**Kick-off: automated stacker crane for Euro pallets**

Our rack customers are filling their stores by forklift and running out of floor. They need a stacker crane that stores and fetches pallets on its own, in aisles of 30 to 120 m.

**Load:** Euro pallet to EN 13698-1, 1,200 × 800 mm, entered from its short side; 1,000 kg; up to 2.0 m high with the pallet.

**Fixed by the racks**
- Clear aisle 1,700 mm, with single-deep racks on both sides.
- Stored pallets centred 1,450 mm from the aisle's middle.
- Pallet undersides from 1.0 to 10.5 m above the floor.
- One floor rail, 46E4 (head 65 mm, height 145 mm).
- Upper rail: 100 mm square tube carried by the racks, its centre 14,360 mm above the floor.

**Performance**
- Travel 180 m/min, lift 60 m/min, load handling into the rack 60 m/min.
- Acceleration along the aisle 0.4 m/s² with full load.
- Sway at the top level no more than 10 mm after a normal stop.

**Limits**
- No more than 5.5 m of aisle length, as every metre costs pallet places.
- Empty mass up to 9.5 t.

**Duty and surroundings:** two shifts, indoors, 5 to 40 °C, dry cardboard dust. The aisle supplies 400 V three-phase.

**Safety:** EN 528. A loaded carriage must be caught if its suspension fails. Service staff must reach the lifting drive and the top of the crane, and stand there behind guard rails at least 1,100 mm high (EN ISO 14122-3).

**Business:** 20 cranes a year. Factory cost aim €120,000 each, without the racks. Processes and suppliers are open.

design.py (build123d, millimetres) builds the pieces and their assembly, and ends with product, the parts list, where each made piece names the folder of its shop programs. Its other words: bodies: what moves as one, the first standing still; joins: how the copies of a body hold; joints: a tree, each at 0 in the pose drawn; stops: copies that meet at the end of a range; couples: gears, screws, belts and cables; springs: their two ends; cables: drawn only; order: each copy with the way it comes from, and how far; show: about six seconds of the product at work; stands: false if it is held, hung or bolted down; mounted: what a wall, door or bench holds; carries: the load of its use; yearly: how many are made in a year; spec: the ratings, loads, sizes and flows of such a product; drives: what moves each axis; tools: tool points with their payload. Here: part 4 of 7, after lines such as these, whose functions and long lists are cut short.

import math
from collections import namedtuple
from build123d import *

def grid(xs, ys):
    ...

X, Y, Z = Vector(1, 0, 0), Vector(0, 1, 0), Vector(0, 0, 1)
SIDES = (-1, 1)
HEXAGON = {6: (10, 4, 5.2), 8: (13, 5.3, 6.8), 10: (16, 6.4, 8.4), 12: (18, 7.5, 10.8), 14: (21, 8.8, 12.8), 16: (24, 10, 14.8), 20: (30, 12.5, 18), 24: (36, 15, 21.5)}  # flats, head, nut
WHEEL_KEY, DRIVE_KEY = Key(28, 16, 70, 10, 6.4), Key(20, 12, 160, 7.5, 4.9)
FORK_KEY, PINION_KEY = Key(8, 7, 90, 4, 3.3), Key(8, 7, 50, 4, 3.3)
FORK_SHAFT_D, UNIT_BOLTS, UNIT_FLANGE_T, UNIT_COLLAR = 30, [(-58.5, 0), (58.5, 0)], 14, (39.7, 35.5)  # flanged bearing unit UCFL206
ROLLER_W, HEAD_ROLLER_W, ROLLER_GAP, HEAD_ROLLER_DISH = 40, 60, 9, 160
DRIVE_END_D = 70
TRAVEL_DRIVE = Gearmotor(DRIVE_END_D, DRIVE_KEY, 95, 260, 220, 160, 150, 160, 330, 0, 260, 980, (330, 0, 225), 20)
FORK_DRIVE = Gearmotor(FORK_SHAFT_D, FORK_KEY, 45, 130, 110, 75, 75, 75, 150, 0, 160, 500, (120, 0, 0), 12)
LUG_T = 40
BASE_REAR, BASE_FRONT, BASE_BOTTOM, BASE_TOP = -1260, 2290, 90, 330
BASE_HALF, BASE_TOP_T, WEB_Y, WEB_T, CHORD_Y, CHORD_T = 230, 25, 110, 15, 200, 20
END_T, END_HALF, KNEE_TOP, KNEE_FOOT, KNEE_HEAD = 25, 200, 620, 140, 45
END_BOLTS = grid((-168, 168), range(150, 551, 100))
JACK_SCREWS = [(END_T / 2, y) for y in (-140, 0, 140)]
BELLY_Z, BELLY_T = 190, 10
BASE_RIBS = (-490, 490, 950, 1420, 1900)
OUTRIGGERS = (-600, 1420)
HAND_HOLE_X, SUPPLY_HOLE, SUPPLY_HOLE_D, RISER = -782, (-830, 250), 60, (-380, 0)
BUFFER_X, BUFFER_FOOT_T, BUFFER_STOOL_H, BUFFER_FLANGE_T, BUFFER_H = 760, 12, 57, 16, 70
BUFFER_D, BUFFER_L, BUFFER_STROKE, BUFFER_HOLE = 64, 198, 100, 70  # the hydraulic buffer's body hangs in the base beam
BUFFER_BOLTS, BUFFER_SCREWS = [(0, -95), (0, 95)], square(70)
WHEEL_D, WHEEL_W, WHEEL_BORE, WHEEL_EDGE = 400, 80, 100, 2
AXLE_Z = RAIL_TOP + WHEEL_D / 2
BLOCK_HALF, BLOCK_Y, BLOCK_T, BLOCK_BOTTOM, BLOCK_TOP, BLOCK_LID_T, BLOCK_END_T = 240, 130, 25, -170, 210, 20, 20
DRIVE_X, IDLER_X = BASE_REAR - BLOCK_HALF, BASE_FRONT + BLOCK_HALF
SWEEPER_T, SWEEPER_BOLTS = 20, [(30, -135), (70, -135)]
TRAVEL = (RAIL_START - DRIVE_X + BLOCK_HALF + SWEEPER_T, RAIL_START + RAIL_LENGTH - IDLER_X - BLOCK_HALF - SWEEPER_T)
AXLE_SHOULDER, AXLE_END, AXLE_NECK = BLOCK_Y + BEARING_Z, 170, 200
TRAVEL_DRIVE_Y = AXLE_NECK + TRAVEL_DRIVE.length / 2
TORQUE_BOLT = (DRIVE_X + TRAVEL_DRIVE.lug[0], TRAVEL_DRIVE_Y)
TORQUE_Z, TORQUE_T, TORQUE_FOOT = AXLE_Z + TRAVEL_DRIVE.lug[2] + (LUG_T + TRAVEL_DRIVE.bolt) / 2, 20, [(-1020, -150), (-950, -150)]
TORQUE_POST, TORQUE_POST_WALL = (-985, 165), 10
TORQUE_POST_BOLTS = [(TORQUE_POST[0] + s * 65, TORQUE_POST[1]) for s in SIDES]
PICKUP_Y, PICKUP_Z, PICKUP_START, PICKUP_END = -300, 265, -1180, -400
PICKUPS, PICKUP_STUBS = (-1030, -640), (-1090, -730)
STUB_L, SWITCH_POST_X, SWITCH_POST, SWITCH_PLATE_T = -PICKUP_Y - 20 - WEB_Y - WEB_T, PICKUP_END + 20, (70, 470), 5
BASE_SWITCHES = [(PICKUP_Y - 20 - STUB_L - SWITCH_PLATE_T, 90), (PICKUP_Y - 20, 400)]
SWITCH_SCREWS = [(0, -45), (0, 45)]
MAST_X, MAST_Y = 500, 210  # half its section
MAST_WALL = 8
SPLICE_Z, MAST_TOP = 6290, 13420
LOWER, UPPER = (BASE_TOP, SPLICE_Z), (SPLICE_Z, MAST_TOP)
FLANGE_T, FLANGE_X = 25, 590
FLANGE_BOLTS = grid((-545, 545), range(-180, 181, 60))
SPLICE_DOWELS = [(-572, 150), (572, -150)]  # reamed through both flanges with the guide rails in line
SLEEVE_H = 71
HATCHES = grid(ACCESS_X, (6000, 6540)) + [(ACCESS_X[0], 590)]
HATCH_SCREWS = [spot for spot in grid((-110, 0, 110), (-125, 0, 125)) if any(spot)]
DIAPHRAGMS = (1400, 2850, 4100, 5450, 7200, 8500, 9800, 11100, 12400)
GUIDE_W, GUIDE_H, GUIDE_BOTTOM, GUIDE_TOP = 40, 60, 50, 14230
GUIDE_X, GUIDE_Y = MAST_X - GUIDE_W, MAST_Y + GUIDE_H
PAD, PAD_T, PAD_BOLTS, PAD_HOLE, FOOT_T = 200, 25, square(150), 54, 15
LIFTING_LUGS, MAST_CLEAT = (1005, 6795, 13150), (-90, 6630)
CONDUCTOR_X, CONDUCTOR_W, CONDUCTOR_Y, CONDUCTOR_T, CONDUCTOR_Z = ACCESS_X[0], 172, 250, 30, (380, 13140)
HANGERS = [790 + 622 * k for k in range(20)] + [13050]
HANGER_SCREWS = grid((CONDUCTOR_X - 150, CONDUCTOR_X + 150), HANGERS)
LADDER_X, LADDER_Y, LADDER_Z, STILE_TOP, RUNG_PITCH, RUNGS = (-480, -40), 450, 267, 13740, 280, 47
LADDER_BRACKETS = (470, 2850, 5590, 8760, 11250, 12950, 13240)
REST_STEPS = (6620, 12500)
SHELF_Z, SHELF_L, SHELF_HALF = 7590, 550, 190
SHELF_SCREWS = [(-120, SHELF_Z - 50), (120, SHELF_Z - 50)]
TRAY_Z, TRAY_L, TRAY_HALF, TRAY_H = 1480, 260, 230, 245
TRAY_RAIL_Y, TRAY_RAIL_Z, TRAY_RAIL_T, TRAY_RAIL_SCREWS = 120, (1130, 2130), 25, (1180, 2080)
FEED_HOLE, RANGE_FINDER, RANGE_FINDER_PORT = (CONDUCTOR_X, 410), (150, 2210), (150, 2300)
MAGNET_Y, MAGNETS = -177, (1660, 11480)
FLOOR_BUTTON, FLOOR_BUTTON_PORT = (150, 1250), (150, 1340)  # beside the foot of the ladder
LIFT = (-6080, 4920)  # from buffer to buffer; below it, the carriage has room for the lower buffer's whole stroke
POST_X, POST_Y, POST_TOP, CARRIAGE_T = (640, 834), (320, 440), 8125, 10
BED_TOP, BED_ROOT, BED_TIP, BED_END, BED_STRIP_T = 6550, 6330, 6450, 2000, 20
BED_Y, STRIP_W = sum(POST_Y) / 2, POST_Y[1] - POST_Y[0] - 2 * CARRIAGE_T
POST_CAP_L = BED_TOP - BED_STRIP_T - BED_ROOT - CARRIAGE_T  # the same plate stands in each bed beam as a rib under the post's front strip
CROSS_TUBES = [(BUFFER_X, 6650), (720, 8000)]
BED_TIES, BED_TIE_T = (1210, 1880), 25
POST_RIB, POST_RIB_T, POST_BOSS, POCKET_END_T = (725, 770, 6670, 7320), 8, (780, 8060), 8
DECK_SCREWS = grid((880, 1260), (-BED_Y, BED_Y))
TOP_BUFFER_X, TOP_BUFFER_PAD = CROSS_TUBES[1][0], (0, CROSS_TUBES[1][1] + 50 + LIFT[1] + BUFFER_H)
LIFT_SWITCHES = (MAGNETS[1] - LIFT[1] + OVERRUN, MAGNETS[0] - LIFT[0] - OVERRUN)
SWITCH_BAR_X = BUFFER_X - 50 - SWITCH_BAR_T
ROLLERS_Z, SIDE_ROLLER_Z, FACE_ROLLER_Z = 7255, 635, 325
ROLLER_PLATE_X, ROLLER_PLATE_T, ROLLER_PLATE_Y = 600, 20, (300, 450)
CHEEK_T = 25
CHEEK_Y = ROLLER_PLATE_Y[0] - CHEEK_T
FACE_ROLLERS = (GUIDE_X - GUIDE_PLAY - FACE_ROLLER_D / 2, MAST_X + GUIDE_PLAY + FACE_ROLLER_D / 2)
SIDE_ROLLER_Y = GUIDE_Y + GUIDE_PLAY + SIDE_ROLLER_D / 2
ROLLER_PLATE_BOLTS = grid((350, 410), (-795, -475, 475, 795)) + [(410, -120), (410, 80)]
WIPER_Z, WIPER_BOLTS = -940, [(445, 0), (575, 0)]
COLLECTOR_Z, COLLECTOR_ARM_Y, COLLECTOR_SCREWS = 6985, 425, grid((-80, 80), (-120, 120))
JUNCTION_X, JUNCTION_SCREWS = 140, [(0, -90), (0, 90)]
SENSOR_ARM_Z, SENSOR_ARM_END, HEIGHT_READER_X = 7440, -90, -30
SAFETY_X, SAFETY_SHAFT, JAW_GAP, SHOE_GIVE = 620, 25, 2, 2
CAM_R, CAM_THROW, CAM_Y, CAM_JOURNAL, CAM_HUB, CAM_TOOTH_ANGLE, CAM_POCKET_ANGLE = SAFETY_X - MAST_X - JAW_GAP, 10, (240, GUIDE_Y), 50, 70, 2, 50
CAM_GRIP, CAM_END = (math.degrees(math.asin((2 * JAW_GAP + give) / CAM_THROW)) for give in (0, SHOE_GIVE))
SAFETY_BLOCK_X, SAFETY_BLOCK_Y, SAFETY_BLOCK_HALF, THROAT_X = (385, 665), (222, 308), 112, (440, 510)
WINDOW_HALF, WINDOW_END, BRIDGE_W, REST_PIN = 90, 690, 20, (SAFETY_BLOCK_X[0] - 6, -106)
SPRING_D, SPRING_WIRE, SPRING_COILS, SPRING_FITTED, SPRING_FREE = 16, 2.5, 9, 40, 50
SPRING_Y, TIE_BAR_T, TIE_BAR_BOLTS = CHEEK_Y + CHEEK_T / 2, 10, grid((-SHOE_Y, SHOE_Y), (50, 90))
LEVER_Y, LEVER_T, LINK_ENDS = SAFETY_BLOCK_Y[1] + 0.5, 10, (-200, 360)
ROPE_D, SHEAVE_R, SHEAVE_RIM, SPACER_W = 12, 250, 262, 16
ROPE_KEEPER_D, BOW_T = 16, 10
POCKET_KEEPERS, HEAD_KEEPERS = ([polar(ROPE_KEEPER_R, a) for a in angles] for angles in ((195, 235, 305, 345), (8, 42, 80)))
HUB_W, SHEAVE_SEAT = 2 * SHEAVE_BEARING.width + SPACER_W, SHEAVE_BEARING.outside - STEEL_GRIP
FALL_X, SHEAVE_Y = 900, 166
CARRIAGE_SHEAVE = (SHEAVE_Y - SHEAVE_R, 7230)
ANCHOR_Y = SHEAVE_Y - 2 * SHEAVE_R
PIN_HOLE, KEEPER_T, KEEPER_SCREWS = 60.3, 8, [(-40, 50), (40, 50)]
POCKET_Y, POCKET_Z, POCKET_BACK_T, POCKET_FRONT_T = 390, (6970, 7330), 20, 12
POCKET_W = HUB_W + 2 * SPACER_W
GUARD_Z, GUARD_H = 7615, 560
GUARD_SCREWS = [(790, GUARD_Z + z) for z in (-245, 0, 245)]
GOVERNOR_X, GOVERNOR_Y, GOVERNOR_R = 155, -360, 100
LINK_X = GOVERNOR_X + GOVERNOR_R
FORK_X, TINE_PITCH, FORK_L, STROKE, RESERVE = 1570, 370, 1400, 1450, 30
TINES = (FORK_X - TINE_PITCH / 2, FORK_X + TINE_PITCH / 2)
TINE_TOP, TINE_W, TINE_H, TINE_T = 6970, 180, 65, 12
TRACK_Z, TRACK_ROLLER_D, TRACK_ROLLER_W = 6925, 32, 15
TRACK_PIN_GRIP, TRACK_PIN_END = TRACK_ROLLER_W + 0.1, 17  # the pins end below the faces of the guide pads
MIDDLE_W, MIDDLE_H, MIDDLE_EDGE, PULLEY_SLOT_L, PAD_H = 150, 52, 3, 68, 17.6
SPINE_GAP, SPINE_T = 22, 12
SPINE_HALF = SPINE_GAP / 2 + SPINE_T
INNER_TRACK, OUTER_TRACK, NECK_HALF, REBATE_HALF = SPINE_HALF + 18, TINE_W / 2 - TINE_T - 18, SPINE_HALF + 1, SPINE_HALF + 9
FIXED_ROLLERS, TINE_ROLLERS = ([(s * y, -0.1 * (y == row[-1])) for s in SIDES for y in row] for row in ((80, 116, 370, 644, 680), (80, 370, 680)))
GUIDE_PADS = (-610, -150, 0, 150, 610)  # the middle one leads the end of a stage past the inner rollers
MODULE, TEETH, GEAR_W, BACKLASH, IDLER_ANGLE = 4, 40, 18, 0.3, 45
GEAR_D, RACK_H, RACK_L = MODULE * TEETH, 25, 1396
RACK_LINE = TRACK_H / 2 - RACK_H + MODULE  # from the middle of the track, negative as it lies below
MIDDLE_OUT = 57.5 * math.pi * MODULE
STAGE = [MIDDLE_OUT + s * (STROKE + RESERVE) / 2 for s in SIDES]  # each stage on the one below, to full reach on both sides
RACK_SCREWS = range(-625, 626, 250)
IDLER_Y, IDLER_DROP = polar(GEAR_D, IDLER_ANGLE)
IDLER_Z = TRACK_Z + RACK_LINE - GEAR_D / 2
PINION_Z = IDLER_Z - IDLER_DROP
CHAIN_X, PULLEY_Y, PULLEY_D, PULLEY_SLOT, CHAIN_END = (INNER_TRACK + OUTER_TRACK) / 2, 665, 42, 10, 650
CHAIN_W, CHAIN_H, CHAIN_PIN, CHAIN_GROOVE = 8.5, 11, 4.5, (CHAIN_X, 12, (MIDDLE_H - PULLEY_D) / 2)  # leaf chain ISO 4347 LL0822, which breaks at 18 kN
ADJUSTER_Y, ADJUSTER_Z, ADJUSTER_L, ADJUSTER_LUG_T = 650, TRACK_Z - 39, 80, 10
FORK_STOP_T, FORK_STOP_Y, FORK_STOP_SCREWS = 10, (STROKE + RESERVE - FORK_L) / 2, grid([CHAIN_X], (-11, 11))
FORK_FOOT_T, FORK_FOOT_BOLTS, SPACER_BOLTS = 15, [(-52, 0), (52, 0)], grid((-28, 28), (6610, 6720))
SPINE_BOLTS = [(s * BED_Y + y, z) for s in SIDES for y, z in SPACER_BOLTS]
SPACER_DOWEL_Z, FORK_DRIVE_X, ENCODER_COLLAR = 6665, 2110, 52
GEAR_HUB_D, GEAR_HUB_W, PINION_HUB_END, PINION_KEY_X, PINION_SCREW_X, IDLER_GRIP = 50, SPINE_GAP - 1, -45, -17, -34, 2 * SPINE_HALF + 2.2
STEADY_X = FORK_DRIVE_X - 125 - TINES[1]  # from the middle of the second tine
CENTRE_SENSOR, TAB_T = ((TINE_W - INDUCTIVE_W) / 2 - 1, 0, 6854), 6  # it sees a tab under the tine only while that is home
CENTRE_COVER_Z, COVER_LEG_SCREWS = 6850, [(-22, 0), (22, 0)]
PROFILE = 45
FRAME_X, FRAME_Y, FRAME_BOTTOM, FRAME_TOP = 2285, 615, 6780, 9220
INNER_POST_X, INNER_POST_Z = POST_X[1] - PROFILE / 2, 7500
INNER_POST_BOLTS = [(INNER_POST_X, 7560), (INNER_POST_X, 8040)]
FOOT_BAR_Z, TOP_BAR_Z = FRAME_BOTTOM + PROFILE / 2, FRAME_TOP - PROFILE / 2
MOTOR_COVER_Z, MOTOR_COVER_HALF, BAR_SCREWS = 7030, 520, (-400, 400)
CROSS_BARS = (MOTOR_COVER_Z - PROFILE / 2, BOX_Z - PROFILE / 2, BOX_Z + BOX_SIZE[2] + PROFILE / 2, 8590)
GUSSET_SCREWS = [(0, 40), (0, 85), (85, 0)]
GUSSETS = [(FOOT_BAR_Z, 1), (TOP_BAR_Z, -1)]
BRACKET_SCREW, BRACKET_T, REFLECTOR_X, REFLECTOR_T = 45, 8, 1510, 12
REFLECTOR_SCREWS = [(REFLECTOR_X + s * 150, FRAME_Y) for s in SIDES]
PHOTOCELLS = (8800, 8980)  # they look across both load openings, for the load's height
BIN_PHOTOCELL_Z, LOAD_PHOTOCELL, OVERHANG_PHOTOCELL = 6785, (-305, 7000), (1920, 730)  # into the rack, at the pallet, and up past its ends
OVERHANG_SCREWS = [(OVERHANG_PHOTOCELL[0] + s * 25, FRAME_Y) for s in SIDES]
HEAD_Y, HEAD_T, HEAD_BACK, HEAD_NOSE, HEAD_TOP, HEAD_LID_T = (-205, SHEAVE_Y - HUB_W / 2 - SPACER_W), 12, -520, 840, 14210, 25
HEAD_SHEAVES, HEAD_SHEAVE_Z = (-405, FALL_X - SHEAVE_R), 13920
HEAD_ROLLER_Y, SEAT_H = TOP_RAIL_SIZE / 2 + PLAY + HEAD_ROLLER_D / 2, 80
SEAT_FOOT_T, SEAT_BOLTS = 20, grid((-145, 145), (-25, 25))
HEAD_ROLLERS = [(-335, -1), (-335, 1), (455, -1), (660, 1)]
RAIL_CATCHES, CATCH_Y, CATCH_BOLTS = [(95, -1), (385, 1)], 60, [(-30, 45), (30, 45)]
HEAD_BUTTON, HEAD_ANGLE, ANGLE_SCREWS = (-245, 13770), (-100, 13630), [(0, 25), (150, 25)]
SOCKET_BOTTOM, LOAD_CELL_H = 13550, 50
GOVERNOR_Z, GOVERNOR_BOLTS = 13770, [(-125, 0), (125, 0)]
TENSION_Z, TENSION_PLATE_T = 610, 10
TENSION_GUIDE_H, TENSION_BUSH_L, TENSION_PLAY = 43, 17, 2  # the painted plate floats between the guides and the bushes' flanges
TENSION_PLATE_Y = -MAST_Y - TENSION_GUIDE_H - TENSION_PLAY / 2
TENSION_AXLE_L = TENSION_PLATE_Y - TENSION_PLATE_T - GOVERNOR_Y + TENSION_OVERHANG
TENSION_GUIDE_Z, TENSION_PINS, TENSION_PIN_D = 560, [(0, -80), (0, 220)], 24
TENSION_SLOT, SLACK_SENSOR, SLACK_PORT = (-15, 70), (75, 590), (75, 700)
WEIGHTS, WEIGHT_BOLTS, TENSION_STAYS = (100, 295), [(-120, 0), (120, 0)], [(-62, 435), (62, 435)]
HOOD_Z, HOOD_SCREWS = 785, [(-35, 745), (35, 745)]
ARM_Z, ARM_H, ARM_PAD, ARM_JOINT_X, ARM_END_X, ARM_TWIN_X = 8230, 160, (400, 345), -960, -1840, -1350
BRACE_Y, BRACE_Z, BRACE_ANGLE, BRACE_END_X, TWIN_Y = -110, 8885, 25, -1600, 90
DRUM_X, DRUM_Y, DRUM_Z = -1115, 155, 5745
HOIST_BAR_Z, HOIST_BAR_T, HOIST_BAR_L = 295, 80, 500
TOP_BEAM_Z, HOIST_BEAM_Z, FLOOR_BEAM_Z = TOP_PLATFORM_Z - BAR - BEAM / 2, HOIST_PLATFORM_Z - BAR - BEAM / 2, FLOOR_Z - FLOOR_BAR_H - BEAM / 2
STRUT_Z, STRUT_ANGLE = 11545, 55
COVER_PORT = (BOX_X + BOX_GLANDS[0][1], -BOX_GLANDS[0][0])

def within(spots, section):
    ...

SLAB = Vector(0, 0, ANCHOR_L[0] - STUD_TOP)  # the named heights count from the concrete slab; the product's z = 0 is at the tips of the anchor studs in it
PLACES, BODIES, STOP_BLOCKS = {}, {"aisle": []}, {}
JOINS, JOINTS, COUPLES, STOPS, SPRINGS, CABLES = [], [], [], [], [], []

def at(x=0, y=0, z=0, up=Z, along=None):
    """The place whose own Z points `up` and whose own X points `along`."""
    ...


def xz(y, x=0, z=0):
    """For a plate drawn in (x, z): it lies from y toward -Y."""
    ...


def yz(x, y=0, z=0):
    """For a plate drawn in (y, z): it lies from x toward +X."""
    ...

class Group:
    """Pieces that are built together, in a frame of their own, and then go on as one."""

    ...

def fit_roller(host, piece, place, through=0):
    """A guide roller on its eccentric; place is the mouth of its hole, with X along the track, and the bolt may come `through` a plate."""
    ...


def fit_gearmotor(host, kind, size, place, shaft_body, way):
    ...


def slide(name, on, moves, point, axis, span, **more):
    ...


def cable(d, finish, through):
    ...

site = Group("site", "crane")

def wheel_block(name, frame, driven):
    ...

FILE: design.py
def build_base():
    base = Group("base", "crane")
    top = base.put("Base top", at(z=BASE_TOP - BASE_TOP_T))
    webs = base.put("Base web", [xz(-WEB_Y), xz(WEB_Y + WEB_T)], -Z, weld=top)
    ribs = base.put("Base rib", [yz(x - 4) for x in BASE_RIBS], -Z, weld=top + webs)
    base.put("Base belly", at(z=BELLY_Z), -Z, weld=webs)
    for s, web in zip(SIDES, webs):
        chord = base.put("Base chord", at(z=BASE_BOTTOM + CHORD_T * (s < 0), up=Z * s), -Z, weld=[web])
        base.put("Outrigger rib", [at(x - s * WEB_T / 2, up=X * s, along=Y * s) for x in OUTRIGGERS], Y * s, weld=[web] + chord + top)
    ends = [(-1, BASE_REAR, "drive wheel"), (1, BASE_FRONT, "idler wheel")]
    for s, x, _ in ends:
        slope = Vector(s * (KNEE_FOOT - KNEE_HEAD), 0, KNEE_TOP - BASE_TOP).normalized()
        base.put("Knee plate", at(x - s * KNEE_FOOT, 0, BASE_TOP, Y.cross(slope) * s, slope), slope, weld=webs)
        flange = base.put("Base end flange", at(x, up=X * -s, along=Y * -s), X * s, weld=webs)
        base.put("Jack plate", at(x, 0, KNEE_TOP, along=X * s), weld=flange)
    stubs = base.put("Pickup stub", [xz(-WEB_Y - WEB_T, x, PICKUP_Z) for x in PICKUP_STUBS], -Y, weld=webs[:1])
    bar = base.put("Pickup bar", yz(PICKUP_START, PICKUP_Y, PICKUP_Z), -Y, weld=stubs)
    post = base.put("Switch post", at(SWITCH_POST_X, PICKUP_Y, SWITCH_POST[0]), -Y, weld=bar)
    arm = xz(PICKUP_Y - 20, SWITCH_POST_X, BASE_SWITCHES[0][1])
    base.put("Switch plate", arm * Pos(0, 0, STUB_L), -Y, weld=base.put("Pickup stub", arm, -Y, weld=post))
    base.put("Web grommet", xz(-WEB_Y - WEB_T, *SUPPLY_HOLE), -Y, 50, snap=webs[:1])
    base.put("Supply grommet", at(BASE_RIBS[0] + 4, 0, SUPPLY_HOLE[1], X), [X * (RISER[0] - BASE_RIBS[0]), Z * 200], snap=ribs[:1])
    for s, x, name in ends:
        base.take(wheel_block(name, at(x + s * BLOCK_HALF, 0, AXLE_Z, along=X * s), s < 0), X * s)
        for k in SIDES:
            base.put("Bolt M20x75", [at(x - s * END_T, y, z, X * -s) for y, z in END_BOLTS if y * k > 0], [X * -s * 82, Y * k * 90, Z * 700])
        base.put("Nut M20", [at(x + s * END_T, y, z, X * s, Z) for y, z in END_BOLTS], X * s, 30)
        base.fasten("Bolt M16x50", at(x, 0, AXLE_Z + BLOCK_TOP + BLOCK_LID_T + 50, along=X * s), JACK_SCREWS)
    base.put("Drive key", at(DRIVE_X, TRAVEL_DRIVE_Y, AXLE_Z + DRIVE_END_D / 2 - DRIVE_KEY.shaft, along=Y), body="drive wheel")
    fit_gearmotor(base, "Travel", TRAVEL_DRIVE, at(DRIVE_X, TRAVEL_DRIVE_Y, AXLE_Z), "drive wheel", Y)
    end = at(DRIVE_X, AXLE_NECK + TRAVEL_DRIVE.length, AXLE_Z, Y)
    base.put("Shaft end plate", end, Y, body="drive wheel")
    base.fasten("Bolt M20x50", end * Pos(0, 0, 12), body="drive wheel")
    support = Group("torque support", "crane")
    post = support.put("Torque post", at(*TORQUE_POST, BASE_TOP + FOOT_T), weld=support.put("Torque post foot", at(z=BASE_TOP)))
    support.put("Torque bracket", weld=post)
    base.take(support, Z)
    base.fasten("Bolt M16x45", at(z=BASE_TOP + TORQUE_T), TORQUE_FOOT)
    base.fasten("Bolt M16x35", at(z=BASE_TOP + FOOT_T), TORQUE_POST_BOLTS)
    base.fasten("Bolt M20x110", at(z=TORQUE_Z + TORQUE_T), [TORQUE_BOLT])
    base.fasten("Nut M20", at(*TORQUE_BOLT, TORQUE_Z - LUG_T - TRAVEL_DRIVE.bolt, -Z))
    stool = Group("buffer stool", "crane", at(BUFFER_X, 0, BASE_TOP))
    stool.put("Buffer stool", at(z=BUFFER_FOOT_T), weld=stool.put("Buffer foot"))
    base.take(stool, Z)
    base.fasten("Bolt M12x30", at(BUFFER_X, 0, BASE_TOP + BUFFER_FOOT_T), BUFFER_BOLTS)
    seat = at(BUFFER_X, 0, BASE_TOP + BUFFER_STOOL_H)
    buffer = [base.copy("Lift buffer plunger", seat, "buffer plunger"), base.copy("Lift buffer", seat)]
    base.step(buffer, Z, 400)
    base.fasten("Bolt M10x30", seat * Pos(0, 0, BUFFER_FLANGE_T), BUFFER_SCREWS)
    slide("buffer plunger", "crane", "buffer plunger", seat.position, Z, (-BUFFER_STROKE, 0), holds_by=buffer)
    STOPS.extend({"joint": "buffer plunger", "at": end, "between": buffer} for end in (-BUFFER_STROKE, 0))
    base.put("Aisle collector", [xz(PICKUP_Y - 20, x, PICKUP_Z) for x in PICKUPS], -Y)
    base.fasten("Screw M6x12", xz(PICKUP_Y - 26, z=PICKUP_Z), [(x + dx, 0) for x in PICKUPS for dx in (-70, 70)])
    for y, z in BASE_SWITCHES:
        fit_switch(base, "Limit switch", xz(y, SWITCH_POST_X, z))
    site.take(base, Z)
    for s, x, _ in ends:
        face = at(x + 2 * s * BLOCK_HALF, 0, AXLE_Z, X * s, Y * s)
        for k in SIDES:
            site.put("Rail sweeper", face * at(z=SWEEPER_T * (k < 0), up=Z * k, along=X * k), Y * s * k)
            site.fasten("Bolt M12x40", face * Pos(0, 0, SWEEPER_T), [(k * y, z) for y, z in SWEEPER_BOLTS])


def fit_switch(host, piece, face, screw="Screw M4x10"):
    host.put(piece, face, Plane(face).z_dir, 150)
    host.fasten(screw, face * Pos(0, 0, 4), SWITCH_SCREWS)


STOPS += [{"joint": "travel", "at": end, "between": [f"Rail sweeper-{2 * k}", f"Rail end stop-{k}"]} for k, end in enumerate(TRAVEL, 1)]
WHEEL_TURN = 360 / (math.pi * WHEEL_D)  # degrees for each millimetre of travel
COUPLES += [{"follows": "drive wheel", "drive": "travel", "ratio": WHEEL_TURN, "between": ["Wheel-1", "Floor rail-1"], "friction": True},
            {"follows": "idler wheel", "drive": "travel", "ratio": WHEEL_TURN, "between": ["Wheel-2", "Floor rail-1"], "friction": True},
            {"follows": "travel rotor", "drive": "drive wheel", "ratio": 10.2, "between": ["Travel motor rotor-1", "Travel gearbox output-1"], "unit": True}]


def behind(depth=0, y=0, z=0):
    """A face that looks away from the mast's back, that far from it."""
    return at(-MAST_X - depth, y, z, -X, -Y)


def mast_section(name, section, guide):
    mast = Group(f"{name.lower()} mast", "crane")
    far = mast.put(f"{name} mast far side", xz(MAST_Y))
    mast.put("Mast diaphragm", [at(z=z) for z in DIAPHRAGMS if section[0] < z < section[1]], -Y, weld=far)
    back = mast.put(f"{name} mast back", yz(-MAST_X), -X, weld=far)
    front = mast.put(f"{name} mast front", yz(MAST_X - MAST_WALL), X, weld=far)
    near = mast.put(f"{name} mast near side", xz(MAST_WALL - MAST_Y), -Y, weld=back + front)
    mast.put("Mast flange", at(z=section[0]), -Z, weld=far + back + front + near)
    mast.put("Mast flange", at(z=section[1] - FLANGE_T), Z, weld=far + back + front + near)
    for s, side in zip(SIDES, (near, far)):
        x, y = MAST_X - GUIDE_W / 2, s * (MAST_Y + GUIDE_H / 2)
        first = mast.put(f"{name} guide rail", at(x, y, guide[0]), Y * s, weld=side)
        mast.put(f"{name} guide rail", at(x, y, sum(guide) / 2), Y * s, weld=side + first)
    pads = [(0, FLOOR_BEAM_Z), (0, HOIST_BEAM_Z), (0, TOP_BEAM_Z), (0, STRUT_Z), (BRACE_Y, BRACE_Z)]
    mast.put("Mast pad", [behind(0, y, z) for y, z in within(pads, section)], -X, weld=back)
    mast.put("Lifting pad", [behind(0, y, z) for y, z in within(grid([-50], LIFTING_LUGS), section)], -X, weld=back)
    mast.put("Ladder bracket", [yz(x, z=z) for x, z in within(grid((LADDER_X[0] - 10, LADDER_X[1]), LADDER_BRACKETS), section)], Y, weld=far)
    if section == LOWER:
        mast.put("Hoist bar", [xz(HOIST_BAR_L / 2, -MAST_X - HOIST_BAR_T / 2, DRUM_Z + s * HOIST_BAR_Z) for s in SIDES], -X, weld=back)
        mast.put("Tension guide", [xz(-MAST_Y, GOVERNOR_X, TENSION_GUIDE_Z + z) for _, z in TENSION_PINS], -Y, weld=near)
        mast.put("Supply grommet", behind(z=FLOOR_BEAM_Z), -X, 80, snap=back)
        mast.put("Mast grommet", xz(-MAST_Y, *FEED_HOLE), -Y, 50, snap=near)
        mast.put("Mast grommet", behind(0, *RANGE_FINDER_PORT), -X, 50, snap=back)
        fit_switch(mast, "Range finder", behind(0, *RANGE_FINDER))
        mast.put("Mast grommet", xz(-MAST_Y, *SLACK_PORT), -Y, 50, snap=near)
        fit_switch(mast, "Inductive sensor", xz(-MAST_Y, *SLACK_SENSOR))
        mast.put("Mast grommet", at(FLOOR_BUTTON_PORT[0], MAST_Y, FLOOR_BUTTON_PORT[1], Y), Y, 50, snap=far)
        fit_switch(mast, "Stop button", at(FLOOR_BUTTON[0], MAST_Y, FLOOR_BUTTON[1], Y))
    else:
        mast.put("Arm pad", behind(z=ARM_Z), -X, weld=back)
        mast.put("Mast cleat", behind(0, *MAST_CLEAT), -X, weld=back)
        mast.put("Mast pad", yz(MAST_X, *TOP_BUFFER_PAD), X, weld=front)
    for y, z in within(grid([MAGNET_Y], MAGNETS), section):
        fit_switch(mast, "Switch magnet", yz(MAST_X, y, z))
    hatches = within(HATCHES, section)
    mast.put("Hatch cover", [xz(-MAST_Y, x, z) for x, z in hatches], -Y)
    mast.fasten("Screw M6x12", xz(-MAST_Y - 3), [(x + dx, z + dz) for x, z in hatches for dx, dz in HATCH_SCREWS])
    return mast


def bolt_flanges(z):
    site.fasten("Bolt M24x80", at(z=z + FLANGE_T), FLANGE_BOLTS)
    site.fasten("Nut M24", at(z=z - FLANGE_T, up=-Z), FLANGE_BOLTS)


def erect_mast():
    site.take(mast_section("Lower", LOWER, (GUIDE_BOTTOM, SPLICE_Z)), Z, 1500)
    for s in SIDES:
        site.put("Guide foot", at(MAST_X - GUIDE_W / 2, s * GUIDE_Y, GUIDE_BOTTOM, -Z), Y * s, weld=[f"Lower guide rail-{2 + s}"])
    site.put("Bolt sleeve", [at(x, y, BASE_TOP + FLANGE_T) for x, y in FLANGE_BOLTS], travel=130)
    site.fasten("Bolt M24x120", at(z=BASE_TOP + FLANGE_T + SLEEVE_H), FLANGE_BOLTS)
    site.take(mast_section("Upper", UPPER, (SPLICE_Z, GUIDE_TOP)), Z)
    site.put("Splice dowel", [at(x, y, SPLICE_Z - FLANGE_T) for x, y in SPLICE_DOWELS], travel=100, press=["Mast flange-2", "Mast flange-3"])
    bolt_flanges(SPLICE_Z)


def dress_mast():
    rail = at(CONDUCTOR_X, -CONDUCTOR_Y)
    site.step([site.copy("Conductor rail", rail), *[site.copy("Conductor end box", rail * Pos(0, 0, z)) for z in (CONDUCTOR_Z[0] - 90, CONDUCTOR_Z[1])],
               *[site.copy("Conductor hanger", xz(-MAST_Y, CONDUCTOR_X, z)) for z in HANGERS]], -Y, 600)
    site.fasten("Screw M6x12", xz(-MAST_Y - 4), HANGER_SCREWS)
    site.step([site.copy("Ladder", at()), *[site.copy("Rest step", at(z=z)) for z in REST_STEPS]], Y, 600)
    for s, x in zip(SIDES, LADDER_X):
        site.put("Bolt M10x30", [at(x + 10 * s, LADDER_Y, z, X * s) for z in LADDER_BRACKETS], X * s, 100)
    site.put("Shelf", at(-MAST_X, 0, SHELF_Z), -X)
    site.fasten("Bolt M8x16", behind(3), SHELF_SCREWS)
    site.put("Tray rail", [at(-MAST_X - TRAY_RAIL_T / 2, s * TRAY_RAIL_Y, TRAY_RAIL_Z[0]) for s in SIDES], -X)
    site.fasten("Screw M8x35", behind(TRAY_RAIL_T), grid((-TRAY_RAIL_Y, TRAY_RAIL_Y), TRAY_RAIL_SCREWS))
    tray = Group("tray", "crane", at(-MAST_X - TRAY_RAIL_T, 0, TRAY_Z))
    tray.put("Tray wall", way=-X, weld=tray.put("Tray"))
    site.take(tray, -X)
    site.fasten("Bolt M8x16", behind(TRAY_RAIL_T + 2), [(s * TRAY_RAIL_Y, TRAY_Z + TRAY_H + 22) for s in SIDES])


def outward(s, y, thickness, x=0, z=0):
    """For a plate drawn in (x, z) that lies from y outward on side s."""
    return xz(s * y + thickness * (s > 0), x, z)


def across(s, x, thickness, z=0):
    """For a plate drawn in (y, z) at positive y that lies from x toward +X on side s."""
    return at(x + thickness * (s < 0), 0, z, X * s, Y * s)


def sheave_unit(name, on, frame):
    """A sheave with both its bearings, about Z."""
    unit = Group(name, on, frame)
    sheave = unit.put("Sheave", body=name)
    for s in SIDES:
        _, outer = unit.bearing("Sheave", at(z=s * SPACER_W / 2, up=Z * s), on, name, Z * s)
        JOINS.append([outer, sheave[0], "press"])
        if s < 0:
            unit.put("Sheave spacer", at(z=-SPACER_W / 2), travel=100)
    unit.hinge(name, on)  # the rope turns it; it has no couple
    return unit


def fit_keeper(host, face):
    host.put("Keeper plate", face, Z, 100)
    host.fasten("Bolt M10x30", face * Pos(0, 0, KEEPER_T), KEEPER_SCREWS)


def roller_plate(s):
    unit = Group(f"roller plate {'near' if s < 0 else 'far'}", "carriage", at(z=ROLLERS_Z))
    plate = unit.put("Roller plate", across(s, ROLLER_PLATE_X, ROLLER_PLATE_T))
    unit.put("Roller cheek", [outward(s, CHEEK_Y, CHEEK_T, z=k * FACE_ROLLER_Z) for k in SIDES], Y * -s, weld=plate)
    unit.put("Guide shoe", outward(s, CHEEK_Y, CHEEK_T, z=WIPER_Z), Y * -s, weld=plate)
    unit.put("Safety cheek", outward(s, CHEEK_Y, CHEEK_T), Y * -s, weld=plate)
    unit.put("Roller block", [at(ROLLER_PLATE_X, s * SIDE_ROLLER_Y, k * SIDE_ROLLER_Z, -X) for k in SIDES], -X, weld=plate)
    if s < 0:
        arm = unit.put("Collector arm", at(ROLLER_PLATE_X, -COLLECTOR_ARM_Y, COLLECTOR_Z - ROLLERS_Z, -X), -X, weld=plate)
        unit.put("Collector plate", xz(-COLLECTOR_ARM_Y - 25, CONDUCTOR_X, COLLECTOR_Z - ROLLERS_Z), -Y, weld=arm)
        unit.put("Sensor arm", at(0, -POST_Y[1], SENSOR_ARM_Z - ROLLERS_Z), -Y, weld=plate)
        for piece, x in (("Height reader", HEIGHT_READER_X), ("Gear sensor", LINK_X)):
            fit_switch(unit, piece, at(x, 4 - POST_Y[1], SENSOR_ARM_Z - ROLLERS_Z, Y, Z))
        face = xz(-COLLECTOR_ARM_Y - 33, CONDUCTOR_X + JUNCTION_X, COLLECTOR_Z - ROLLERS_Z)
        unit.put("Junction box", face, -Y, 100)
        unit.fasten("Screw M4x10", face * Pos(0, 0, 4), JUNCTION_SCREWS)
    unit.fasten("Bolt M10x30", yz(WINDOW_END + BRIDGE_W, s * SPRING_Y))  # its end guides the block's spring
    unit.put("Rail wiper", at(0, 0, WIPER_Z, Y * s), Y * -s)
    unit.fasten("Screw M10x35", at(0, s * ROLLER_PLATE_Y[0], WIPER_Z, Y * s), WIPER_BOLTS)
    for k in SIDES:
        fit_roller(unit, "Side roller", at(MAST_X + ROLLER_GAP, s * SIDE_ROLLER_Y, k * SIDE_ROLLER_Z, -X, Z))
        for x in FACE_ROLLERS:
            fit_roller(unit, "Face roller", at(x, s * CHEEK_Y, k * FACE_ROLLER_Z, Y * -s, Z), CHEEK_T)
    return unit


def safety_gear():
    """Both blocks on their tie bar, with the shaft that turns their cams together."""
    gear, on_shaft = Group("safety blocks", "safety blocks", at(z=ROLLERS_Z)), xz(0, SAFETY_X)
    gear.put("Safety tie bar", yz(SAFETY_BLOCK_X[1]))
    for s in SIDES:
        parts = [gear.copy(piece, at(up=Y * s)) for piece in ("Safety block", "Safety shoe")]
        gear.step(parts + [gear.copy("Safety cam", xz(s * sum(CAM_Y) / 2, SAFETY_X), "safety gear")], -X, 100)
    gear.fasten("Bolt M10x30", yz(SAFETY_BLOCK_X[1] + TIE_BAR_T), TIE_BAR_BOLTS)
    crank = Group("safety crank", "safety gear", gear.frame * on_shaft)
    shaft = crank.put("Safety shaft")
    crank.put("Safety lever", at(z=LEVER_Y), Z, 50, weld=shaft)
    gear.take(crank, -Y, 700)
    gear.put("Lever pin", at(SAFETY_X, SAFETY_BLOCK_Y[1] + 3.2, -20), Z, 150, crank.body, press=shaft)
    for y in (-SPRING_Y, SPRING_Y):
        spring = gear.put("Safety spring", yz(WINDOW_END - SPRING_FITTED, y), X, 50)
        SPRINGS.append({"copy": spring[0], "from": [gear.body, SLAB + gear.point(WINDOW_END - SPRING_FITTED, y)], "to": ["carriage", SLAB + gear.point(WINDOW_END, y)]})
    slide("safety float", "carriage", gear.body, gear.point(SAFETY_X), X, (0, JAW_GAP))
    gear.hinge("safety gear", gear.body, at(SAFETY_X, up=Y), range=[0, CAM_GRIP], after={"safety float": JAW_GAP})
    STOPS.extend([{"joint": "safety float", "at": 0, "between": ["Safety block-1", "Dowel pin-1"]}, {"joint": "safety float", "at": JAW_GAP, "between": ["Safety shoe-1", "Upper guide rail-1"]},
                  {"joint": "safety gear", "at": 0, "between": ["Safety cam-1", "Safety block-1"]}, {"joint": "safety gear", "at": CAM_GRIP, "between": ["Safety cam-1", "Upper guide rail-1"]}])
    return gear


def fit_rollers_and_safety_gear(carriage):
    guides = Group("carriage guides", "carriage")
    guides.take(safety_gear(), Z)
    for k, s in enumerate(SIDES, 1):
        guides.take(roller_plate(s), X, 900)
        guides.put("Dowel pin", at(REST_PIN[0], s * SAFETY_BLOCK_Y[1], ROLLERS_Z + REST_PIN[1], Y * -s), Y * s, 100, press=[f"Safety cheek-{k}"])
    carriage.take(guides, -X)
    carriage.put("Bolt M16x45", [at(ROLLER_PLATE_X, s * y, ROLLERS_Z + z, -X) for s in SIDES for y, z in ROLLER_PLATE_BOLTS], -X, 100)
    swivel = at(LINK_X, GOVERNOR_Y, ROLLERS_Z, Y)
    carriage.step([carriage.copy("Governor rope link", Pos(swivel.position), "rope link"), carriage.copy("Rope link pin", swivel, "safety gear")], Z, 1500)
    carriage.fasten("Bolt M12x30", at(LINK_X, -LEVER_Y, ROLLERS_Z, Y), body="safety gear")
    carriage.hinge("rope link", "safety gear", swivel, range=[-CAM_GRIP, 0], slack=True)  # the rope keeps it upright


def build_carriage():
    carriage = Group("carriage", "carriage")
    inner = carriage.put("Carriage inner side", outward(1, POST_Y[0], CARRIAGE_T))
    tubes = carriage.put("Cross tube", [xz(POST_Y[0], x, z) for x, z in CROSS_TUBES], -Y, weld=inner)
    ties = carriage.put("Bed tie", [at(x, 0, BED_TOP - BED_TIE_T) for x in BED_TIES], -Y, weld=inner)
    inner = carriage.put("Carriage inner side", outward(-1, POST_Y[0], CARRIAGE_T), -Y, weld=tubes + ties) + inner
    carriage.put("Switch bar", yz(SWITCH_BAR_X, MAGNET_Y), -X, weld=tubes)
    fronts = []
    for s, side in zip(SIDES, inner):
        y, out = s * BED_Y, Y * s
        strips = carriage.put("Bed top strip", at(0, y, BED_TOP - BED_STRIP_T), out, weld=[side])
        strips += carriage.put("Bed bottom strip", at(y=y), out, weld=[side])
        strips += carriage.put("Post cap", at(POST_X[1], y, BED_ROOT + CARRIAGE_T + POST_CAP_L / 2, -X, Z), out, weld=[side] + strips)
        strips += carriage.put("Post cap", at(sum(POST_X) / 2, y, POST_TOP - CARRIAGE_T), out, weld=[side])
        strips += carriage.put("Post strip", at(POST_X[1], y, BED_TOP, -X, Z), out, weld=[side])
        outer = carriage.put("Carriage outer side", outward(s, POST_Y[1] - CARRIAGE_T, CARRIAGE_T), out, weld=strips)
        carriage.put("Post flange", across(s, POST_X[0] - ROLLER_PLATE_T, ROLLER_PLATE_T, ROLLERS_Z), -X, weld=[side] + outer)
        carriage.put("Post rib", outward(s, POST_Y[1], POST_RIB_T), out, weld=outer)
        carriage.put("Post boss", outward(s, POST_Y[1], 20, *POST_BOSS), out, weld=outer)
        fronts.append(strips[-1])
    back = carriage.put("Pocket back", yz(POST_X[1]), X, weld=fronts)
    ends = carriage.put("Pocket end", [outward(s, POCKET_Y - POCKET_END_T, POCKET_END_T, FALL_X) for s in SIDES], X, weld=back)
    keepers = carriage.put("Rope keeper", [yz(FALL_X - POCKET_W / 2, *CARRIAGE_SHEAVE) * Pos(*spot) for spot in POCKET_KEEPERS], X, weld=back)
    carriage.put("Pocket front", yz(FALL_X + POCKET_W / 2), X, weld=ends + keepers)
    carriage.take(sheave_unit("carriage sheave", "carriage", yz(FALL_X, *CARRIAGE_SHEAVE)), Z, 1300)
    carriage.put("Sheave spacer", [at(FALL_X + s * HUB_W / 2, *CARRIAGE_SHEAVE, X * s) for s in SIDES], Z, 1000)
    carriage.put("Carriage sheave pin", yz(POST_X[1], *CARRIAGE_SHEAVE), X)
    fit_keeper(carriage, at(POST_X[1], *CARRIAGE_SHEAVE, -X, -Y))
    for s in SIDES:
        carriage.put("Sheave guard", at(z=GUARD_Z, up=Z * -s), X)
        carriage.put("Screw M6x12", [at(x, s * (POST_Y[1] + 2), z, Y * s) for x, z in GUARD_SCREWS], Y * s, 100)
    fit_switch(carriage, "Photocell", at(FALL_X + POCKET_W / 2 + POCKET_FRONT_T, *LOAD_PHOTOCELL, X, Z), "Screw M6x12")
    carriage.put("Carriage deck", at(z=BED_TOP), X, 1300)
    carriage.fasten("Screw M6x12", at(z=BED_TOP + 4), DECK_SCREWS)
    for z in LIFT_SWITCHES:
        fit_switch(carriage, "Lift switch", at(SWITCH_BAR_X, MAGNET_Y, z, -X))
    fit_rollers_and_safety_gear(carriage)
    return carriage


def fit_track_rollers(host, wall, x, way, spots):
    """Rollers on their pins, and guide pads, along one wall of a stage."""
    places = [at(x, y, TRACK_Z + z, way) for y, z in spots]
    pins = host.put("Track pin", places, -way, 40, press=wall)
    host.put("Track roller", places, way, 40)
    clips = host.put("Track circlip", [place * Pos(0, 0, TRACK_PIN_GRIP + 0.05) for place in places], way, 40)
    JOINS.extend([clip, pin, "snap"] for clip, pin in zip(clips, pins))
    host.put("Guide pad", [at(x, y, TRACK_Z, way) for y in GUIDE_PADS], way, 40, press=wall)

def side_plate(tine, s):
    """One side of a fixed stage with its rollers, its stop and its chain adjuster; the side toward the drive has the shaft's bearing and the centre sensor."""
    unit = Group(f"tine {tine + 1} side {'a' if s < 0 else 'b'}", "carriage", at(TINES[tine], along=X * s))
    plate = unit.put("Fork side plate", yz(SPINE_GAP / 2))
    unit.put("Adjuster lug", xz(ADJUSTER_Y + ADJUSTER_LUG_T / 2, z=ADJUSTER_Z), X, weld=plate)
    STOP_BLOCKS[tine, s] = unit.put("Fork stop block", yz(SPINE_HALF), X, weld=plate)
    if s > 0:
        unit.put("Centre bracket", at(z=CENTRE_SENSOR[2] - TAB_T), X, weld=plate)
        if tine:
            torque_rod = unit.put("Fork torque rod", yz(SPINE_HALF, 0, PINION_Z - FORK_DRIVE.lug[0]), X, weld=plate)
            unit.put("Steady plate", yz(STEADY_X, 0, PINION_Z), X, weld=torque_rod)
            face = at(STEADY_X, 0, PINION_Z, -X)
            unit.step([unit.copy("Shaft encoder", face), unit.copy("Shaft encoder rotor", face, "fork shaft")], -X, 60)
            unit.fasten("Screw M4x10", face * Pos(0, 0, 4), SWITCH_SCREWS)
        for x in (SPINE_HALF, STEADY_X + SPINE_T)[:tine + 1]:
            face = yz(x, 0, PINION_Z)
            unit.step([unit.copy("Fork bearing housing", face), unit.copy("Fork bearing insert", face, "fork shaft")], Y, 900)
            unit.fasten("Bolt M14x25", face * Pos(0, 0, UNIT_FLANGE_T), UNIT_BOLTS)
        fit_switch(unit, "Inductive sensor", at(*CENTRE_SENSOR))
    on_lug = at(CHAIN_X, ADJUSTER_Y, ADJUSTER_Z, Y)
    adjuster = Group(f"{unit.name} adjuster", unit.body, unit.frame * on_lug)
    adjuster.put("Chain adjuster")
    adjuster.fasten("Nut M10", at(z=-ADJUSTER_LUG_T / 2 - HEXAGON[10][2]))
    unit.take(adjuster, -Y, 100)
    unit.fasten("Nut M10", on_lug * Pos(0, 0, ADJUSTER_LUG_T / 2))
    fit_track_rollers(unit, plate, SPINE_HALF, X, FIXED_ROLLERS)
    return unit


def fixed_stages():
    fork = Group("fork", "carriage")
    on_shaft = lambda x: yz(x, 0, PINION_Z)
    key = lambda x: at(x, FORK_SHAFT_D / 2 - FORK_KEY.shaft, PINION_Z, Y, X)
    fork.put("Fork shaft", on_shaft(0), body="fork shaft")
    fork.hinge("fork shaft", "carriage", on_shaft(FORK_X))
    for tine, x in reversed(list(enumerate(TINES))):
        fork.take(side_plate(tine, 1), -X, 900)
        fork.put("Pinion key", key(x + PINION_KEY_X), Y, 100, "fork shaft")
        fork.put("Pinion", on_shaft(x), -X, body="fork shaft")
        fork.fasten("Set screw", key(x + PINION_SCREW_X) * Pos(0, 0, PINION_KEY.height + 6), body="fork shaft")
        spacers = []
        for s in SIDES:
            foot = Group(f"tine {tine + 1} foot {'a' if s < 0 else 'b'}", "carriage", at(x, s * BED_Y, BED_TOP))
            spacers += foot.put("Fork spacer", at(z=FORK_FOOT_T), weld=foot.put("Fork foot"))
            fork.take(foot, -Z)
        near = side_plate(tine, -1)
        fork.take(near, -X, 900)
        for s, spacer in zip(SIDES, spacers):
            fork.put("Dowel pin", yz(x - 20, s * BED_Y, SPACER_DOWEL_Z), -X, 100, press=[spacer])
        fork.fasten("Bolt M12x60", at(x - SPINE_HALF, up=-X, along=-Y), SPINE_BOLTS)
        fork.fasten("Nut M12", yz(x + SPINE_HALF), SPINE_BOLTS)
        for s in SIDES:
            name = f"idler {len(PLACES.get('Idler gear', [])) + 1}"
            idler = Group(name, name, yz(x, s * IDLER_Y, IDLER_Z) * Rot(0, 0, 180 / TEETH))
            idler.put("Plain bush", at(z=-10), press=idler.put("Idler gear"))
            idler.hinge(name, "carriage")
            fork.take(idler, Vector(0, s, 1).normalized(), 350)
            pin = fork.put("Idler pin", yz(x - SPINE_HALF, s * IDLER_Y, IDLER_Z), -X, 100, press=near.steps[0]["put"])
            fork.put("Pin circlip", yz(x - SPINE_HALF + IDLER_GRIP + 0.05, s * IDLER_Y, IDLER_Z), X, 50, snap=pin)
    collars = [x + UNIT_COLLAR[1] for x in (TINES[0] + SPINE_HALF, TINES[1] + SPINE_HALF, TINES[1] + STEADY_X + SPINE_T)] + [TINES[1] + STEADY_X - ENCODER_COLLAR]
    fork.fasten("Set screw", xz(-FORK_SHAFT_D / 2 - 6), grid(collars, [PINION_Z]), "fork shaft")
    fork.put("Fork key", key(FORK_DRIVE_X), Y, 100, "fork shaft")
    fit_gearmotor(fork, "Fork", FORK_DRIVE, at(FORK_DRIVE_X, 0, PINION_Z, Y, -Z), "fork shaft", X)
    fork.fasten("Bolt M12x80", yz(FORK_DRIVE_X + (LUG_T + FORK_DRIVE.bolt) / 2, 0, PINION_Z - FORK_DRIVE.lug[0]))
    return fork


def moving_stages(carriage, number, x):
    middle = Group(f"middle stage {number}", f"middle stage {number}", at(x, -MIDDLE_OUT))
    beam = middle.put("Middle stage", at(z=TRACK_Z, along=Y))
    top = Group(f"tine {number}", f"tine {number}", at(x, -2 * MIDDLE_OUT))
    tine = top.put("Tine", at(z=TRACK_Z, along=Y))
    top.put("Chain anchor", [at(z=TINE_TOP - TINE_T, along=X * s) for s in SIDES], -Z, 100, weld=tine)
    catches = top.put("Tine tab", [at(s * REBATE_HALF, -s * FORK_STOP_Y, TINE_TOP - TINE_T - TAB_T / 2, Y * -s) for s in SIDES], -Z, 100, weld=tine)
    top.put("Tine tab", xz(20, (TINE_W - TINE_T) / 2, TINE_TOP - TINE_H - TAB_T / 2), -Z, 100, weld=tine)
    joint = "fork" if number == 1 else "second fork"
    slide(joint, "carriage", middle.body, (x, 0, TRACK_Z), Y, STAGE)
    slide(top.name, middle.body, top.body, (x, -MIDDLE_OUT, TRACK_Z), Y, STAGE)
    for s in SIDES:
        name, place = f"chain pulley {2 * number - (s < 0)}", yz(s * CHAIN_X, -s * PULLEY_Y, TRACK_Z)
        pulley = Group(name, name, middle.frame * place)
        pulley.put("Pulley bush", at(z=-4), press=pulley.put("Chain pulley"))
        pulley.hinge(name, middle.body)
        middle.take(pulley, Z, 100)
        middle.put("Pulley pin", place * Pos(0, 0, -9), X * s, 60, press=beam)
        fit_track_rollers(top, tine, s * (TINE_W / 2 - TINE_T), X * -s, TINE_ROLLERS)
        r = (PULLEY_D + CHAIN_H) / 2
        cable(CHAIN_W, "blackened steel", [
            ["carriage", (x + s * CHAIN_X, s * (ADJUSTER_Y - ADJUSTER_L / 2), ADJUSTER_Z), Y * -s],
            [middle.body, middle.point(s * CHAIN_X, -s * PULLEY_Y, TRACK_Z - r), Y * -s],
            [middle.body, middle.point(s * CHAIN_X, -s * (PULLEY_Y + r), TRACK_Z), Z],
            [middle.body, middle.point(s * CHAIN_X, -s * PULLEY_Y, TRACK_Z + r), Y * s],
            [top.body, top.point(s * CHAIN_X, s * CHAIN_END, TRACK_Z + r), Y * s]])
    carriage.put("Rack", middle.frame * at(z=TRACK_Z + RACK_LINE, up=-Z, along=Y), Z, 100, middle.body)
    carriage.take(middle, -Y, 1500)
    carriage.fasten("Screw M6x16", middle.frame * at(z=TRACK_Z + MIDDLE_H / 2), [(0, y) for y in RACK_SCREWS], middle.body)
    for s, catch, end, other_end in zip(SIDES, catches, STAGE, STAGE[::-1]):
        if s > 0:
            carriage.take(top, [Y * (FORK_L + MIDDLE_OUT + 50), Z * 300])
        face = middle.frame * at(0, s * (FORK_L / 2 + FORK_STOP_T), TRACK_Z, Y * -s, X * s)
        stop = carriage.put("Fork stop", face, Z, 200, middle.body)
        carriage.put("Screw M8x20", [face * at(*spot, up=-Z) for spot in FORK_STOP_SCREWS], Y * s, 90, middle.body)
        STOPS.extend([{"joint": joint, "at": other_end, "between": stop + STOP_BLOCKS[number - 1, s]}, {"joint": top.name, "at": end, "between": stop + [catch]}])


def fit_corner(host, corner, a, b):
    """A bracket between two bars that leave the corner along a and b."""
    host.put("Corner bracket", at(*corner, a.cross(b), a), (a + b).normalized(), 100)
    for leg, out in ((a, b), (b, a)):
        host.fasten("Screw M8x35", at(*(Vector(corner) + leg * BRACKET_SCREW + out * BRACKET_T), out))


def fit_load_frames(carriage):
    h, spine = PROFILE / 2, TINES[1]
    frame = Group("outer frame", "carriage", at(FRAME_X))
    frame.put("Outer post", at(0, FRAME_Y, FRAME_BOTTOM))
    frame.put("Cross bar", [xz(FRAME_Y - h, z=z) for z in CROSS_BARS], -Y)
    frame.put("Outer post", at(0, -FRAME_Y, FRAME_BOTTOM), -Y)
    for s in SIDES:
        y, out = s * FRAME_Y, Y * s
        frame.put("Box fender", [at(0, y + s * (h + 2) + 2 * k, z, Y * -k) for z, k in zip(CROSS_BARS[1:3], (1, -1))], out)
        frame.put("Bolt M10x70", [at(0, y + s * (h + 4 * (z in CROSS_BARS[1:3])), z, out) for z in CROSS_BARS], out, 100)
        for piece, (z, k) in zip(("Foot bar", "Top bar"), GUSSETS):
            frame.put(piece, at(-h, y, z, -X), -X)
            frame.fasten("Bolt M10x70", yz(h, y, z))
            frame.put("Frame gusset", at(0, y + s * (h + 2) - 2 * k, z, Y * k, -X), out)
            frame.put("Screw M8x35", [at(-dx, y + s * (h + 4), z + k * dz, out) for dx, dz in GUSSET_SCREWS], out, 100)
        for z in PHOTOCELLS:
            fit_switch(frame, "Photocell", at(-h, y, z, -X), "Screw M6x30")
        for z in CROSS_BARS[2:]:
            fit_corner(frame, (0, y - s * h, z + h), -out, Z)
        frame.put("Reflector", at(-FRAME_X, 0, TOP_BAR_Z - h - REFLECTOR_T * (s > 0), Z * s), -Z)
        frame.put("Screw M8x35", [at(x - FRAME_X, y, TOP_BAR_Z - h - REFLECTOR_T, -Z) for x, _ in REFLECTOR_SCREWS], -Z, 100)
        frame.put("Overhang plate", at(-FRAME_X, 0, FRAME_BOTTOM - 8 * (s > 0), Z * s), -Z)
        frame.put("Screw M8x35", [at(x - FRAME_X, y, FRAME_BOTTOM - 8, -Z) for x, _ in OVERHANG_SCREWS], -Z, 100)
        fit_switch(frame, "Photocell", at(OVERHANG_PHOTOCELL[0] - FRAME_X, s * OVERHANG_PHOTOCELL[1], FRAME_BOTTOM), "Screw M6x12")
    fit_carriage_box(frame)
    for s in SIDES:
        inside = s * (POST_Y[0] - PROFILE)
        carriage.put("Inner post", at(INNER_POST_X, s * (POST_Y[0] - h), INNER_POST_Z), Z, 800)
        carriage.put("Bolt M8x55", [at(x, inside, z, Y * -s) for x, z in INNER_POST_BOLTS], Y * -s, 100)
        carriage.put("Link bar", at(INNER_POST_X, s * POST_Y[0], TOP_BAR_Z, Y * s), Y * s)
        carriage.fasten("Bolt M10x70", at(INNER_POST_X, inside, TOP_BAR_Z, Y * -s))
        carriage.put("Fork sleeve", yz(spine - SPINE_GAP / 2, s * FRAME_Y, FOOT_BAR_Z), Y * s, 200)
    carriage.take(frame, X, 1500)
    carriage.put("Bolt M10x70", [at(x, s * FRAME_Y, z, -X) for s in SIDES for x, z in ((INNER_POST_X - h, TOP_BAR_Z), (spine - SPINE_HALF, FOOT_BAR_Z))], -X, 100)
    for s in SIDES:
        fit_corner(carriage, (INNER_POST_X, s * POST_Y[0], TOP_BAR_Z - h), Y * s, -Z)
        fit_corner(carriage, (POST_X[1], s * (FRAME_Y - h), TOP_BAR_Z), Y * -s, X)
    cover = carriage.put("Motor cover", way=[Z * 70, X * -55, Y * -1400])
    carriage.put("Cover grommet", at(*COVER_PORT, MOTOR_COVER_Z + 2), Z, 50, snap=cover)
    carriage.fasten("Screw M8x35", at(FRAME_X, 0, MOTOR_COVER_Z + 2), [(0, y) for y in BAR_SCREWS])


def hang_carriage():
    carriage = build_carriage()
    carriage.take(fixed_stages(), Z, 1700)
    carriage.fasten("Bolt M16x35", at(z=BED_TOP + FORK_FOOT_T), [(x + dx, s * BED_Y) for x in TINES for dx, _ in FORK_FOOT_BOLTS for s in SIDES])
    legs = [(FORK_X + dx, s * BED_Y) for dx, _ in COVER_LEG_SCREWS for s in SIDES]
    carriage.put("Cover leg", [at(FORK_X, s * BED_Y, BED_TOP, along=X * s) for s in SIDES])
    for s in SIDES:
        carriage.put("Bolt M8x16", [at(x, y, BED_TOP + 4) for x, y in legs if y * s > 0], [Z * 60, Y * s * 600])
        fit_switch(carriage, "Photocell", at(FORK_X, s * (BED_Y - 31), BIN_PHOTOCELL_Z, Y * s), "Screw M6x12")
    carriage.put("Centre cover", at(FORK_X, 0, CENTRE_COVER_Z))
    carriage.fasten("Screw M6x12", at(z=CENTRE_COVER_Z + 2), legs)
    for number, x in enumerate(TINES, 1):
        moving_stages(carriage, number, x)
    fit_load_frames(carriage)
    site.take(carriage, Z, 8200)
    stop = Group("top buffer", "crane")
    stop.put("Buffer lug", at(z=TOP_BUFFER_PAD[1]), X, weld=stop.put("Foot plate", yz(MAST_X + PAD_T, *TOP_BUFFER_PAD)))
    stop.put("Top buffer", at(TOP_BUFFER_X, *TOP_BUFFER_PAD, -Z), -Z)
    site.take(stop, X)
    site.fasten("Bolt M16x35", yz(MAST_X + PAD_T + FOOT_T, *TOP_BUFFER_PAD), PAD_BOLTS)
    STOPS.extend([{"joint": "lift", "at": LIFT[0], "between": ["Cross tube-1", "Lift buffer plunger-1"]}, {"joint": "lift", "at": LIFT[1], "between": ["Cross tube-2", "Top buffer-1"]}])
    face = at(CONDUCTOR_X, -COLLECTOR_ARM_Y - 25, COLLECTOR_Z, Y)
    site.put("Mast collector", face, Z, 320, "carriage")
    site.fasten("Screw M8x20", face * at(z=-8, up=-Z), COLLECTOR_SCREWS, "carriage")


GEAR_TURN = 360 / (math.pi * GEAR_D)  # degrees for each millimetre of a rack
# The motor drives the shaft, and each rack passes from one idler to its twin; the couples run from the rack back and name one idler
COUPLES += [{"follows": "idler 3", "drive": "fork", "ratio": -GEAR_TURN, "between": ["Idler gear-3", "Rack-1"]},
            {"follows": "fork shaft", "drive": "idler 3", "ratio": -1, "between": ["Pinion-2", "Idler gear-3"]},
            *[{"follows": f"idler {k}", "drive": "fork shaft", "ratio": -1, "between": [f"Idler gear-{k}", f"Pinion-{(k + 1) // 2}"]} for k in (1, 2, 4)],
            {"follows": "second fork", "drive": "idler 1", "ratio": -1 / GEAR_TURN, "between": ["Rack-2", "Idler gear-1"]},
            {"follows": "tine 1", "drive": "fork", "ratio": 1, "cable": True},
            {"follows": "tine 2", "drive": "second fork", "ratio": 1, "cable": True},
            {"follows": "fork rotor", "drive": "fork shaft", "ratio": 24, "between": ["Fork motor rotor-1", "Fork gearbox output-1"], "unit": True}]


def fit_head():
    head = Group("head", "crane")
    feet = head.put("Head foot", at(z=MAST_TOP, along=-X))
    far = head.put("Head side", xz(HEAD_Y[1]), weld=feet)
    feet += head.put("Head foot", at(z=MAST_TOP), -Z, weld=far)
    webs = head.put("Head web", [yz(-340), yz(430)], -Y, weld=far)
    near = head.put("Head side", xz(HEAD_Y[0] + HEAD_T), -Y, weld=feet + webs)
    nose = head.put("Head nose", yz(HEAD_NOSE), X, weld=near + far)
    lid = head.put("Head lid", at(z=HEAD_TOP), weld=near + far + nose)
    top = HEAD_TOP + HEAD_LID_T
    for s, x in zip(SIDES, HEAD_SHEAVES):
        bow = head.put("Keeper bow", at(x, HEAD_Y[1] + BOW_T * (s > 0), HEAD_SHEAVE_Z, Y * -s, X * s), Y, weld=far)
        head.put("Rope keeper", [at(x + s * dx, HEAD_Y[1] + BOW_T, HEAD_SHEAVE_Z + dz, Y) for dx, dz in HEAD_KEEPERS], Y, weld=bow)
    for name, x in zip(("rear sheave", "front sheave"), HEAD_SHEAVES):
        unit = sheave_unit(name, "crane", at(x, SHEAVE_Y, HEAD_SHEAVE_Z, Y))
        unit.put("Head sheave pin", at(z=HEAD_Y[0] - SHEAVE_Y))
        unit.put("Sheave spacer", at(z=HEAD_Y[1] - SHEAVE_Y), -Z)
        head.take(unit, Y)
        fit_keeper(head, xz(HEAD_Y[0], x, HEAD_SHEAVE_Z))
    for x, s in HEAD_ROLLERS:
        seat = Group(f"roller seat {len(PLACES.get('Roller seat', [])) + 1}", "crane", at(x, s * HEAD_ROLLER_Y, top))
        seat.put("Roller seat", yz(0), weld=seat.put("Seat foot"))
        head.take(seat, Z)
        head.fasten("Bolt M12x40", seat.frame * Pos(0, 0, SEAT_FOOT_T), SEAT_BOLTS)
        fit_roller(head, "Head roller", at(x, s * HEAD_ROLLER_Y, top + SEAT_H))
    for x, s in RAIL_CATCHES:
        head.put("Rail catch", at(x, s * CATCH_Y, top, along=X * s))
        head.fasten("Bolt M12x30", at(x, s * CATCH_Y, top + 8, along=X * s), CATCH_BOLTS)
    cell = head.put("Load cell", at(FALL_X, ANCHOR_Y, top), rests=lid)
    head.put("Nut M24", at(FALL_X, ANCHOR_Y, top + LOAD_CELL_H), rests=cell)  # the rope's whole pull goes through the cell
    head.put("Rope socket", at(FALL_X, ANCHOR_Y, top), -Z)
    head.fasten("Nut M24", at(FALL_X, ANCHOR_Y, top + LOAD_CELL_H + HEXAGON[24][2]))
    fit_switch(head, "Head stop button", xz(HEAD_Y[0], *HEAD_BUTTON))
    head.put("Head angle", at(HEAD_ANGLE[0], HEAD_Y[0], HEAD_ANGLE[1]), -Y)
    head.fasten("Screw M6x12", xz(HEAD_Y[0] - 3, *HEAD_ANGLE), ANGLE_SCREWS)
    wheel = xz(GOVERNOR_Y, GOVERNOR_X, GOVERNOR_Z)
    head.step([head.copy("Governor frame", xz(HEAD_Y[0], GOVERNOR_X, GOVERNOR_Z)), head.copy("Governor sheave", wheel, "governor")], -Y, 400)
    head.fasten("Bolt M12x25", xz(HEAD_Y[0] - 8, GOVERNOR_X, GOVERNOR_Z), GOVERNOR_BOLTS)
    head.hinge("governor", "crane", wheel)
    site.take(head, Z, 1000)
    bolt_flanges(MAST_TOP)


def fit_tension_weight():
    unit = Group("tension weight", "tension weight", at(GOVERNOR_X))
    front = TENSION_PLATE_Y - TENSION_PLATE_T
    behind_plate, wheel = at(0, TENSION_PLATE_Y, 0, Y, -X), xz(GOVERNOR_Y, z=TENSION_Z)
    unit.put("Tension stay", [xz(front, *spot) for spot in TENSION_STAYS], -Y, weld=unit.put("Tension plate", xz(TENSION_PLATE_Y)))
    unit.put("Tension weight", [xz(front, z=z) for z in WEIGHTS], -Y)
    unit.fasten("Bolt M12x30", behind_plate, [(x, z) for x, _ in WEIGHT_BOLTS for z in WEIGHTS])
    unit.step([unit.copy("Tension axle", xz(front, z=TENSION_Z)), unit.copy("Tension pulley", wheel, "tension pulley")], -Y, 400)
    unit.fasten("Bolt M16x35", behind_plate, [(0, TENSION_Z)])
    slide("tension weight", "crane", "tension weight", (GOVERNOR_X, TENSION_PLATE_Y, TENSION_GUIDE_Z), Z, TENSION_SLOT, holds_by="load")  # it hangs in the governor rope
    unit.hinge("tension pulley", "tension weight", wheel)
    site.take(unit, -Y)
    site.put("Tension bush", [xz(-MAST_Y - TENSION_GUIDE_H, GOVERNOR_X, TENSION_GUIDE_Z + z) for _, z in TENSION_PINS], -Y, 40)
    site.put("Bolt M12x40", [xz(-MAST_Y - TENSION_GUIDE_H - TENSION_BUSH_L, GOVERNOR_X, TENSION_GUIDE_Z + z) for _, z in TENSION_PINS], -Y, 50)
    site.put("Tension yoke", xz(front - TENSION_AXLE_L, GOVERNOR_X), -Y, body=unit.body)
    site.fasten("Bolt M16x35", xz(front - TENSION_AXLE_L - 6, GOVERNOR_X, TENSION_Z), body=unit.body)
    site.fasten("Bolt M12x25", xz(front - TENSION_AXLE_L - 6, GOVERNOR_X), TENSION_STAYS, unit.body)
    site.put("Tension hood", at(GOVERNOR_X, GOVERNOR_Y, HOOD_Z), body=unit.body)
    site.fasten("Screw M6x12", xz(front - TENSION_AXLE_L - 8, GOVERNOR_X), HOOD_SCREWS, unit.body)
